**Background**

Gas chromatography laboratories join fused silica capillary columns to unions, splitters and detectors. A soft metal ferrule must first be closed permanently onto the column. They need a swaging nut: a small, reusable female-threaded nut that does this against our existing male inner nut, then comes off. It may also stay on as the column nut at a mass spectrometer interface.

**Goals**

- Close only the ferrule's tip, leaving the ferrule on the column when the nut is removed.
- Accept columns of 0.36 to 0.7 mm outside diameter, threaded through by hand without snagging or scratching.
- Allow 105 degrees of tightening after the ferrule first touches, with at least 30 degrees in hand.
- Engage at least 2.5 thread turns before the ferrule is loaded.
- Close the ferrule within 0.05 mm of the thread's axis.
- Withstand repeated swaging at 500 N mm on a dry thread.
- Be recognisable among similar nuts by sight and touch, including after heating and cleaning.

**Constraints**

- Inner nut: No. 10-32 UNF male thread; 6 mm shank under the head, with 2.8 mm of thread directly behind a plain nose 3 mm across and 2 mm long. The interface has the same thread, but may have no nose.
- Ferrule: annealed metal, 4 mm long; back rim 2.9 mm across and 1.5 mm long; 30 degree included cone from 2.5 mm across to a 1.2 mm tip.
- Wrench: 1/4 inch open-ended, for flats of 6.22 to 6.35 mm.
- Length: 12 mm at most, so that a short column end passes through.
- Service: 20 to 350 °C; swaging is done cold. Cleaned in methanol, ethanol or acetone.
- Volume: 10,000 a year. This is a premium laboratory fitting; accuracy comes before cost, but cost still counts.
- Maker: a small turned-parts shop, using stock cutting tools, with no budget for dedicated forming dies.

# The design

**What one swage asks of the nut**

The 10-32 thread advances 0.794 mm a turn. The 105 degrees of tightening therefore drives the ferrule 105/360 × 0.794 = 0.23 mm. The nut needs that stroke, plus 30 degrees or 0.07 mm in hand, before anything else touches.

I take friction in a dry stainless thread as 0.28. With a pitch radius of 2.16 mm, torque divided by thrust is 0.794/2π + 0.28 × 2.16/cos 30° = 0.82 mm. At 500 N mm the thrust is about 600 N. It runs from the thread through the nut's wall to whatever closes the ferrule.

**Decisions**

1. **One solid nut, with the closing surface cut into it.** A separate hard insert would allow a softer body. But it would have to be located in the bore, and its fit would use part of the 0.05 mm allowed off axis. With one piece, the thread and the closing surface can be cut in the same clamping.

2. **A 60 degree conical seat.** The seat has to be blunter than the 30 degree ferrule, so that they meet at the tip.
   - A matching 30 degree seat would grip the whole cone. Its slope, tan 15° = 0.27, is below a dry friction of 0.28, so it could also lock.
   - A 40 degree seat would spread the grip along about 0.88 mm of the ferrule after 0.23 mm of travel.
   - At 60 degrees the band is about 0.43 mm long. The slope, tan 30° = 0.58, is well above friction, so the ferrule releases. It is also a stock tool angle.

3. **A seat from 1.6 mm down to a 0.75 mm throat.** The throat passes a 0.7 mm column with 0.05 mm to spare. The 1.2 mm ferrule tip lands 8.97 mm below the mouth and finishes at 9.20 mm, where the seat is 0.93 mm across. The seat ends at 9.36 mm, or at 9.33 mm with the largest throat that H10 allows, 0.79 mm. That leaves at least 0.12 mm, or 56 degrees.

4. **Strain-hardened 316 stainless steel, yield 690 MPa or more.** After the swage the contact band runs from 0.93 to 1.43 mm across, a projected area of 0.93 mm². Without friction, 600 N gives 600/0.93 = 645 MPa of contact pressure; friction lowers it. Annealed 316 yields at roughly 205 MPa and would dent. I order the bar to ASTM A276 condition B, which needs no heat treatment after cutting.

5. **Full thread to 5.6 mm deep.** The ferrule's back ends at 9.20 − 4 = 5.20 mm. An interface end without a nose can therefore follow it on full thread. A thread stopping at 5.3 mm would leave such an end 44 degrees at nominal sizes, but none with the thread 0.05 mm shallow and the seat 0.1 mm deep. At 5.6 mm the same errors leave 5.55 − 5.30 = 0.25 mm, or about 110 degrees. With the inner nut, the front of its thread is 2.97 mm deep when the ferrule seats. Less the 0.19 mm countersink, that is 3.5 turns engaged. After the swage the head is still 6 − 5.20 = 0.80 mm clear of the rim.

6. **A plain core hole below the thread, then a funnel.** The 4.05 mm core continues to 7.4 mm, giving the tap's lead and chips 1.8 mm. A stock bottoming tap has a lead of two turns at most, or 1.6 mm. The ferrule's 2.9 mm rim stops at 6.70 mm, inside this bore. A 90 degree funnel then leads the column and ferrule tip from 4.05 to 1.6 mm.

7. **A short throat and a flared exit.** The parallel throat is 0.61 mm long. Using the full 12 mm length would stretch it to about 2 mm, with more fine drilling and no better closure. I stop at 10.6 mm. A 90 degree flare, 2 mm across at the exit face, gives a bent column a blunter edge than a square-ended throat.

8. **A hexagon left as drawn, with a collar at each end.** Bar of 6.35 mm h11 measures 6.26 to 6.35 mm, inside the wrench's range. Milling flats on round bar would add work to reach the same size. The collars are 6.2 mm across, so they clean up even on the smallest bar. They are 1.7 mm long at the mouth and 1.4 mm at the exit, leaving 7.5 mm of hexagon for the wrench, end chamfers included.
   - The thinnest wall in the load path lies between the mouth collar and the 4.83 mm thread: π/4 × (6.2² − 4.83²) = 11.9 mm².
   - Even if it carried all 600 N, it would see about 50 MPa.

9. **Two rows of notches as the identification.** Colour may not last through heating and solvents, and fine engraving is hard to feel on a nut this small. I cut two rows of six V notches across the corners, 3 mm apart. They are 60 degrees wide and about 0.28 mm deep, with a 0.1 mm root radius. The 6.7 mm root circle leaves the middle 2.1 mm of every flat whole for the wrench.

**Making the bore run true**

At 10,000 a year, turning from hexagon bar suits the shop. A headed blank would need a die, and the seat, throat and thread would still have to be cut.

- **Mouth end, first clamping:** face the end; turn the collar, the hexagon's upper chamfer and the notches; drill and countersink the core; cut the funnel; drill the throat; cut the seat; tap; part off. The bore narrows inward, so every tool that sets the closure enters from the mouth.
- **Seat:** a 60 degree tool whose point runs free in the throat. The surface is Ra 0.4 and run-out to the thread is 0.025 mm.
- **Exit end, second clamping on the hexagon:** face, collar, the hexagon's lower chamfer, edge break and flare. None of these guides the ferrule.
- **Finish:** tumble to remove burrs, clean, passivate, rinse and dry. The through bore drains.
- **Inspection:** thread gauge to 5.6 mm, pins for the throat, a magnifier for the seat, and a threaded mandrel for its run-out.

**Bought items**

Only the hexagon bar is bought. The nut has no insert, seal or fastener. The inner nut, ferrule and column are supplied separately.

**From loose ferrule to prepared column**

1. Put the inner nut, ferrule and swaging nut on the column in that order, with the ferrule's tip towards the swaging nut.
2. Screw together finger-tight, with the thread dry.
3. Tighten with wrenches to first grip, then up to 60 degrees more.
4. Unscrew the swaging nut and slide it off; the ferrule stays.
5. Trim the column and connect it.

For a joint that stays in the oven, swage cold first, then tighten only 15 to 20 degrees at the interface.

**Check against the brief**

| Target | Verdict |
|---|---|
| Close only the tip, then release | Geometry gives a 0.43 mm band and a non-locking slope; seal and release to be tested |
| Columns of 0.36 to 0.7 mm | Met on size: throat 0.75 mm at least; snagging and scratching to be tested |
| 105 degrees, with 30 in hand | Met with the inner nut: 56 degrees left at the largest throat. Met with an end that has no nose: about 110 degrees of full thread left at the limits, so the seat's 56 still governs |
| 2.5 turns engaged | Met: 3.5 turns |
| Closure within 0.05 mm of the axis | Seat specified to 0.025 mm run-out; closed ferrule to be tested |
| Repeated swaging at 500 N mm | To be tested; the seat's margin is small, and dry stainless threads can gall, so the inner nut's material has to be confirmed |
| Recognisable by sight and touch | Notches provided; to be tested with users |
| Inner nut and interface | Inner nut met: 0.80 mm under its head; interface end to be tested |
| Ferrule | Met at the stated sizes: the 2.9 mm rim passes the thread's smallest core, 3.96 mm, and the 1.2 mm tip lands on the seat between 1.6 and 0.75 mm |
| 1/4 inch wrench | Met: 6.26 to 6.35 mm |
| Length of 12 mm | Met: 10.6 mm |
| 20 to 350 °C and solvents | 316 resists both; hot sealing to be tested, and the seat's load at the interface to be worked out against its lower yield at 350 °C |
| 10,000 a year, stock tools, no dies | Stock tools and no dies: met; the shop's yearly capacity to be confirmed |
| Cost | Not costed; the shop's price at 10,000 a year is needed before release |

**Trade-offs still open**

- I estimate a peak von Mises stress of about 610 MPa in the seat, against 690 MPa yield; this is still to be tested. It assumes a thread friction of 0.28. At 0.24 the thrust would be about 690 N and the stress about 700 MPa, over the yield. The thrust must be measured on dry threads; if it comes out that high, the seat needs a stronger steel. Grease would raise the thrust at the same torque, so the thread stays dry.
- The seat depends on the ferrule's tip. A 1.0 mm tip would have only 0.18 mm of seat with the largest throat, less than the 0.23 mm stroke. Real ferrules must be gauged before release; tips under 1.13 mm would cut into the 30 degrees in hand and call for a sharper seat.
- A ferrule only 3.8 mm long would end at 5.40 mm. With the thread 0.05 mm shallow and the seat 0.1 mm deep, an interface end without a nose would then have only about 20 degrees of full thread in hand, short of the 30 asked. If gauging finds such ferrules, the thread must go to 5.7 mm, which still leaves 1.7 mm for the tap's lead.

design.py (build123d, millimetres) builds the pieces and their assembly, and ends with product, the parts list, where each made piece names the folder of its shop programs. Its other words: bodies: what moves as one, the first standing still; order: each copy with the way it comes from, and how far; seat: steadied by a rider; yearly: how many are made in a year; spec: the ratings, loads, sizes and flows of such a product; tolerances: datums, sizes and fits that matter, by piece.

FILE: design.py
"""Swaging nut: closes a metal ferrule onto a capillary column. It stands on its exit face, mouth up."""
from math import radians, sin, tan

from build123d import *


# Outside
FLATS = 6.35  # 1/4 inch hexagon bar, h11: never over this size
CORNER_R = 0.2  # as the bar is drawn
CLEAR_D = 8  # just outside the corners
LENGTH = 10.6
COLLAR_D = 6.2
MOUTH_COLLAR = 1.7
EXIT_COLLAR = 1.4
HEX_CHAMFER = 30  # degrees from the end face
SHOULDER_R = 0.2
MOUTH_BREAK = 0.1
EXIT_BREAK = 0.25
NOTCH_ROOT_D = 6.7
NOTCH_ROOT_R = 0.1
NOTCH_ANGLE = 60
NOTCH_SPACING = 3

# Bore; depths count from the mouth
SINK_D = 5.5
SINK_ANGLE = 120
THREAD_D = 4.83  # No. 10-32 UNF-2B, right hand, takes the inner nut or a mass spectrometer's interface
PITCH = 25.4 / 32
THREAD_DEPTH = 5.6  # full thread, past the back of the swaged ferrule
CORE_D = 4.05  # class 2B allows 3.96 to 4.17
CORE_DEPTH = 7.4  # room for the tap's lead and its chips
FUNNEL_ANGLE = 90  # leads the column's end to the seat
SEAT_D = 1.6  # where the funnel meets the seat
SEAT_ANGLE = 60  # blunter than the 30 degree ferrule, so that it closes only the tip; a stock tool's angle
THROAT_D = 0.75  # passes columns to 0.7 outside
FLARE_D = 2  # lets the column bend at the exit
FLARE_ANGLE = 90

FERRULE_TIP_D = 1.2
FERRULE_LENGTH = 4
INNER_NOSE = 2  # plain end of the inner nut, whose whole shank is 6 long


def cone_height(d, angle):
    """From the point of a cone with this included angle to where it is d across."""
    return d / 2 / tan(radians(angle / 2))


HEX_TOP = LENGTH - MOUTH_COLLAR
HEX_MIDDLE = (EXIT_COLLAR + HEX_TOP) / 2
CHAMFER_RISE = (CLEAR_D - COLLAR_D) / 2 * tan(radians(HEX_CHAMFER))
NOTCH_HEIGHTS = (HEX_MIDDLE + NOTCH_SPACING / 2, HEX_MIDDLE - NOTCH_SPACING / 2)
NOTCH_APEX_D = NOTCH_ROOT_D - 2 * NOTCH_ROOT_R * (1 / sin(radians(NOTCH_ANGLE / 2)) - 1)
NOTCH_FLANK = (CLEAR_D - NOTCH_APEX_D) / 2 * tan(radians(NOTCH_ANGLE / 2))
FUNNEL_TIP = CORE_DEPTH + cone_height(CORE_D, FUNNEL_ANGLE)
SEAT_TIP = FUNNEL_TIP - cone_height(SEAT_D, FUNNEL_ANGLE) + cone_height(SEAT_D, SEAT_ANGLE)
RING_DEPTH = SEAT_TIP - cone_height(FERRULE_TIP_D, SEAT_ANGLE)  # where the ferrule's tip lands
THROAT_END = LENGTH - cone_height(FLARE_D - THROAT_D, FLARE_ANGLE)


def make_swaging_nut():
    collar_r, clear_r = COLLAR_D / 2, CLEAR_D / 2
    with BuildPart() as nut:
        # Hexagon bar
        with BuildSketch() as bar:
            RegularPolygon(FLATS / 2, 6, major_radius=False)
            fillet(bar.vertices(), CORNER_R)
        extrude(amount=LENGTH)

        # Collars, and the chamfers at the hexagon's ends
        with BuildSketch(Plane.XZ) as outline:
            Polygon((0, 0), (collar_r, 0), (collar_r, EXIT_COLLAR), (clear_r, EXIT_COLLAR + CHAMFER_RISE),
                    (clear_r, HEX_TOP - CHAMFER_RISE), (collar_r, HEX_TOP), (collar_r, LENGTH), (0, LENGTH), align=None)
            fillet(outline.vertices().group_by(Axis.X)[1].sort_by(Axis.Y)[1:3], SHOULDER_R)
        revolve(axis=Axis.Z, mode=Mode.INTERSECT)
        chamfer(nut.edges().sort_by(Axis.Z)[0], EXIT_BREAK)
        chamfer(nut.edges().sort_by(Axis.Z)[-1], MOUTH_BREAK)

        # Two rows of notches through the corners
        with BuildSketch(Plane.XZ) as notches:
            with Locations([(0, z) for z in NOTCH_HEIGHTS]):
                Polygon((NOTCH_APEX_D / 2, 0), (clear_r, -NOTCH_FLANK), (clear_r, NOTCH_FLANK), align=None)
            fillet(notches.vertices().group_by(Axis.X)[0], NOTCH_ROOT_R)
        revolve(axis=Axis.Z, mode=Mode.SUBTRACT)

        # Countersunk thread and core hole
        with Locations((0, 0, LENGTH)):
            CounterSinkHole(THREAD_D / 2, SINK_D / 2, THREAD_DEPTH, SINK_ANGLE)
            Hole(CORE_D / 2, CORE_DEPTH)

        # Funnel and ferrule seat
        for d, angle, tip in ((CORE_D, FUNNEL_ANGLE, FUNNEL_TIP), (SEAT_D, SEAT_ANGLE, SEAT_TIP)):
            with Locations((0, 0, LENGTH - tip)):
                Cone(0, d / 2, cone_height(d, angle), align=(Align.CENTER, Align.CENTER, Align.MIN), mode=Mode.SUBTRACT)

        # Throat, flared at the exit
        with Locations(-Plane.XY):
            CounterSinkHole(THROAT_D / 2, FLARE_D / 2, LENGTH, FLARE_ANGLE)
    return nut.part


if __name__ == "__main__":
    assembly = Compound(children=[
        Location((0, 0, 0)) * make_swaging_nut(),  # Swaging nut-1
    ])

NUT = "Swaging nut-1"
THREAD_START = cone_height(SINK_D - THREAD_D, SINK_ANGLE)
SEATED = round((RING_DEPTH - FERRULE_LENGTH - INNER_NOSE - THREAD_START) / PITCH * 360)  # degrees until the ferrule's tip meets the seat
FINGER_TIGHT = SEATED + 15
FIRST_GRIP = FINGER_TIGHT + 30
SWAGED = FIRST_GRIP + 60  # 0.23 on from seated; the cone goes on for 0.35 at the largest throat
SWAGE_TORQUE = 500  # N mm
SWAGE_THRUST = 600  # N, at that torque on a dry thread
SEAT_RING = [FERRULE_TIP_D / 2, 0, LENGTH - RING_DEPTH]


def act(name, mate, by, curve, source):
    """What a hand or a wrench does at the hexagon's flats."""
    return {"act": name, "mate": mate, "from": curve[0][0], "to": curve[-1][0], "grip": NUT,
            "at": [0, -FLATS / 2, HEX_MIDDLE], "by": by, "curve": curve, "source": source}


product = {
    "name": "Swaging nut for a GC capillary column fitting",
    "yearly": 10000,
    "pieces": {"Swaging nut": {
        "folder": "swaging_nut", "material": "stainless steel 316", "finish": "stainless steel",
        "condition": "strain-hardened, ASTM A276 condition B, yield 690 MPa min",  # a swage stresses the seat to 610 MPa at most
        "threads": [{"male": False, "d": THREAD_D, "pitch": PITCH, "from": [0, 0, LENGTH], "to": [0, 0, LENGTH - THREAD_DEPTH]}]}},
    "bodies": {"nut": [NUT]},
    "order": [{"put": [NUT]}],
    "tolerances": {"Swaging nut": {
        # Datums: the rim and the thread; the seat's run-out is gauged from a threaded mandrel
        "general": "ISO 2768-fH", "datums": [[(SINK_D + COLLAR_D) / 4, 0, LENGTH], [THREAD_D / 2, 0, LENGTH - THREAD_DEPTH / 2]],
        "features": [{"at": [THROAT_D / 2, 0, LENGTH - THROAT_END + 0.3], "size": "H10", "position": 0.05}],
        "seat": {"at": SEAT_RING, "run_out": 0.025, "place": 0.05, "ra": 0.4},
        "flats": {"across": FLATS, "size": "h11"}}},
    "spec": {
        "size": [7.3, FLATS, LENGTH], "grams": 2,
        "mates": [[NUT, "10-32 UNF"]],
        "meets": ["ethanol", "methanol", "acetone"],
        "range_c": [20, 350], "celsius": [20, 350],  # it swages cold; as the column nut on an interface it stays in the oven
        # The ferrule pushes on the whole ring of the seat, and the thread takes that thrust, not the bench
        "loads": [{"on": NUT, "newtons": SWAGE_THRUST, "way": [0, 0, -1], "at": SEAT_RING}],
        "acts": [
            act("lift", "bench", ["weight"], [[0, 0.02], [30, 0.02]], "worked"),
            act("slide over the column", "capillary column", ["column brushing funnel and throat"], [[0, 0.02], [RING_DEPTH, 0.08], [15, 0.03]], "guessed"),
            act("screw on finger-tight", "10-32 inner nut", ["thread friction", "ferrule on the seat"],
                [[0, 3], [SEATED, 3], [FINGER_TIGHT, 80]], "turns worked, torque guessed"),
            act("fitting nut: swage with a wrench", "10-32 inner nut", ["thread friction", "ferrule yielding in the seat"],
                [[FINGER_TIGHT, 80], [FIRST_GRIP, 250], [SWAGED, SWAGE_TORQUE]], "last 60 degrees from the maker's guide, torque guessed"),
            act("fitting nut: unscrew", "10-32 inner nut", ["thread friction"], [[SWAGED, 340], [SWAGED - 20, 3], [0, 3]], "worked from the swaging torque"),
            act("slide off the column", "capillary column", ["column brushing the throat"], [[15, 0.03], [0, 0.02]], "guessed"),
        ],
    },
}
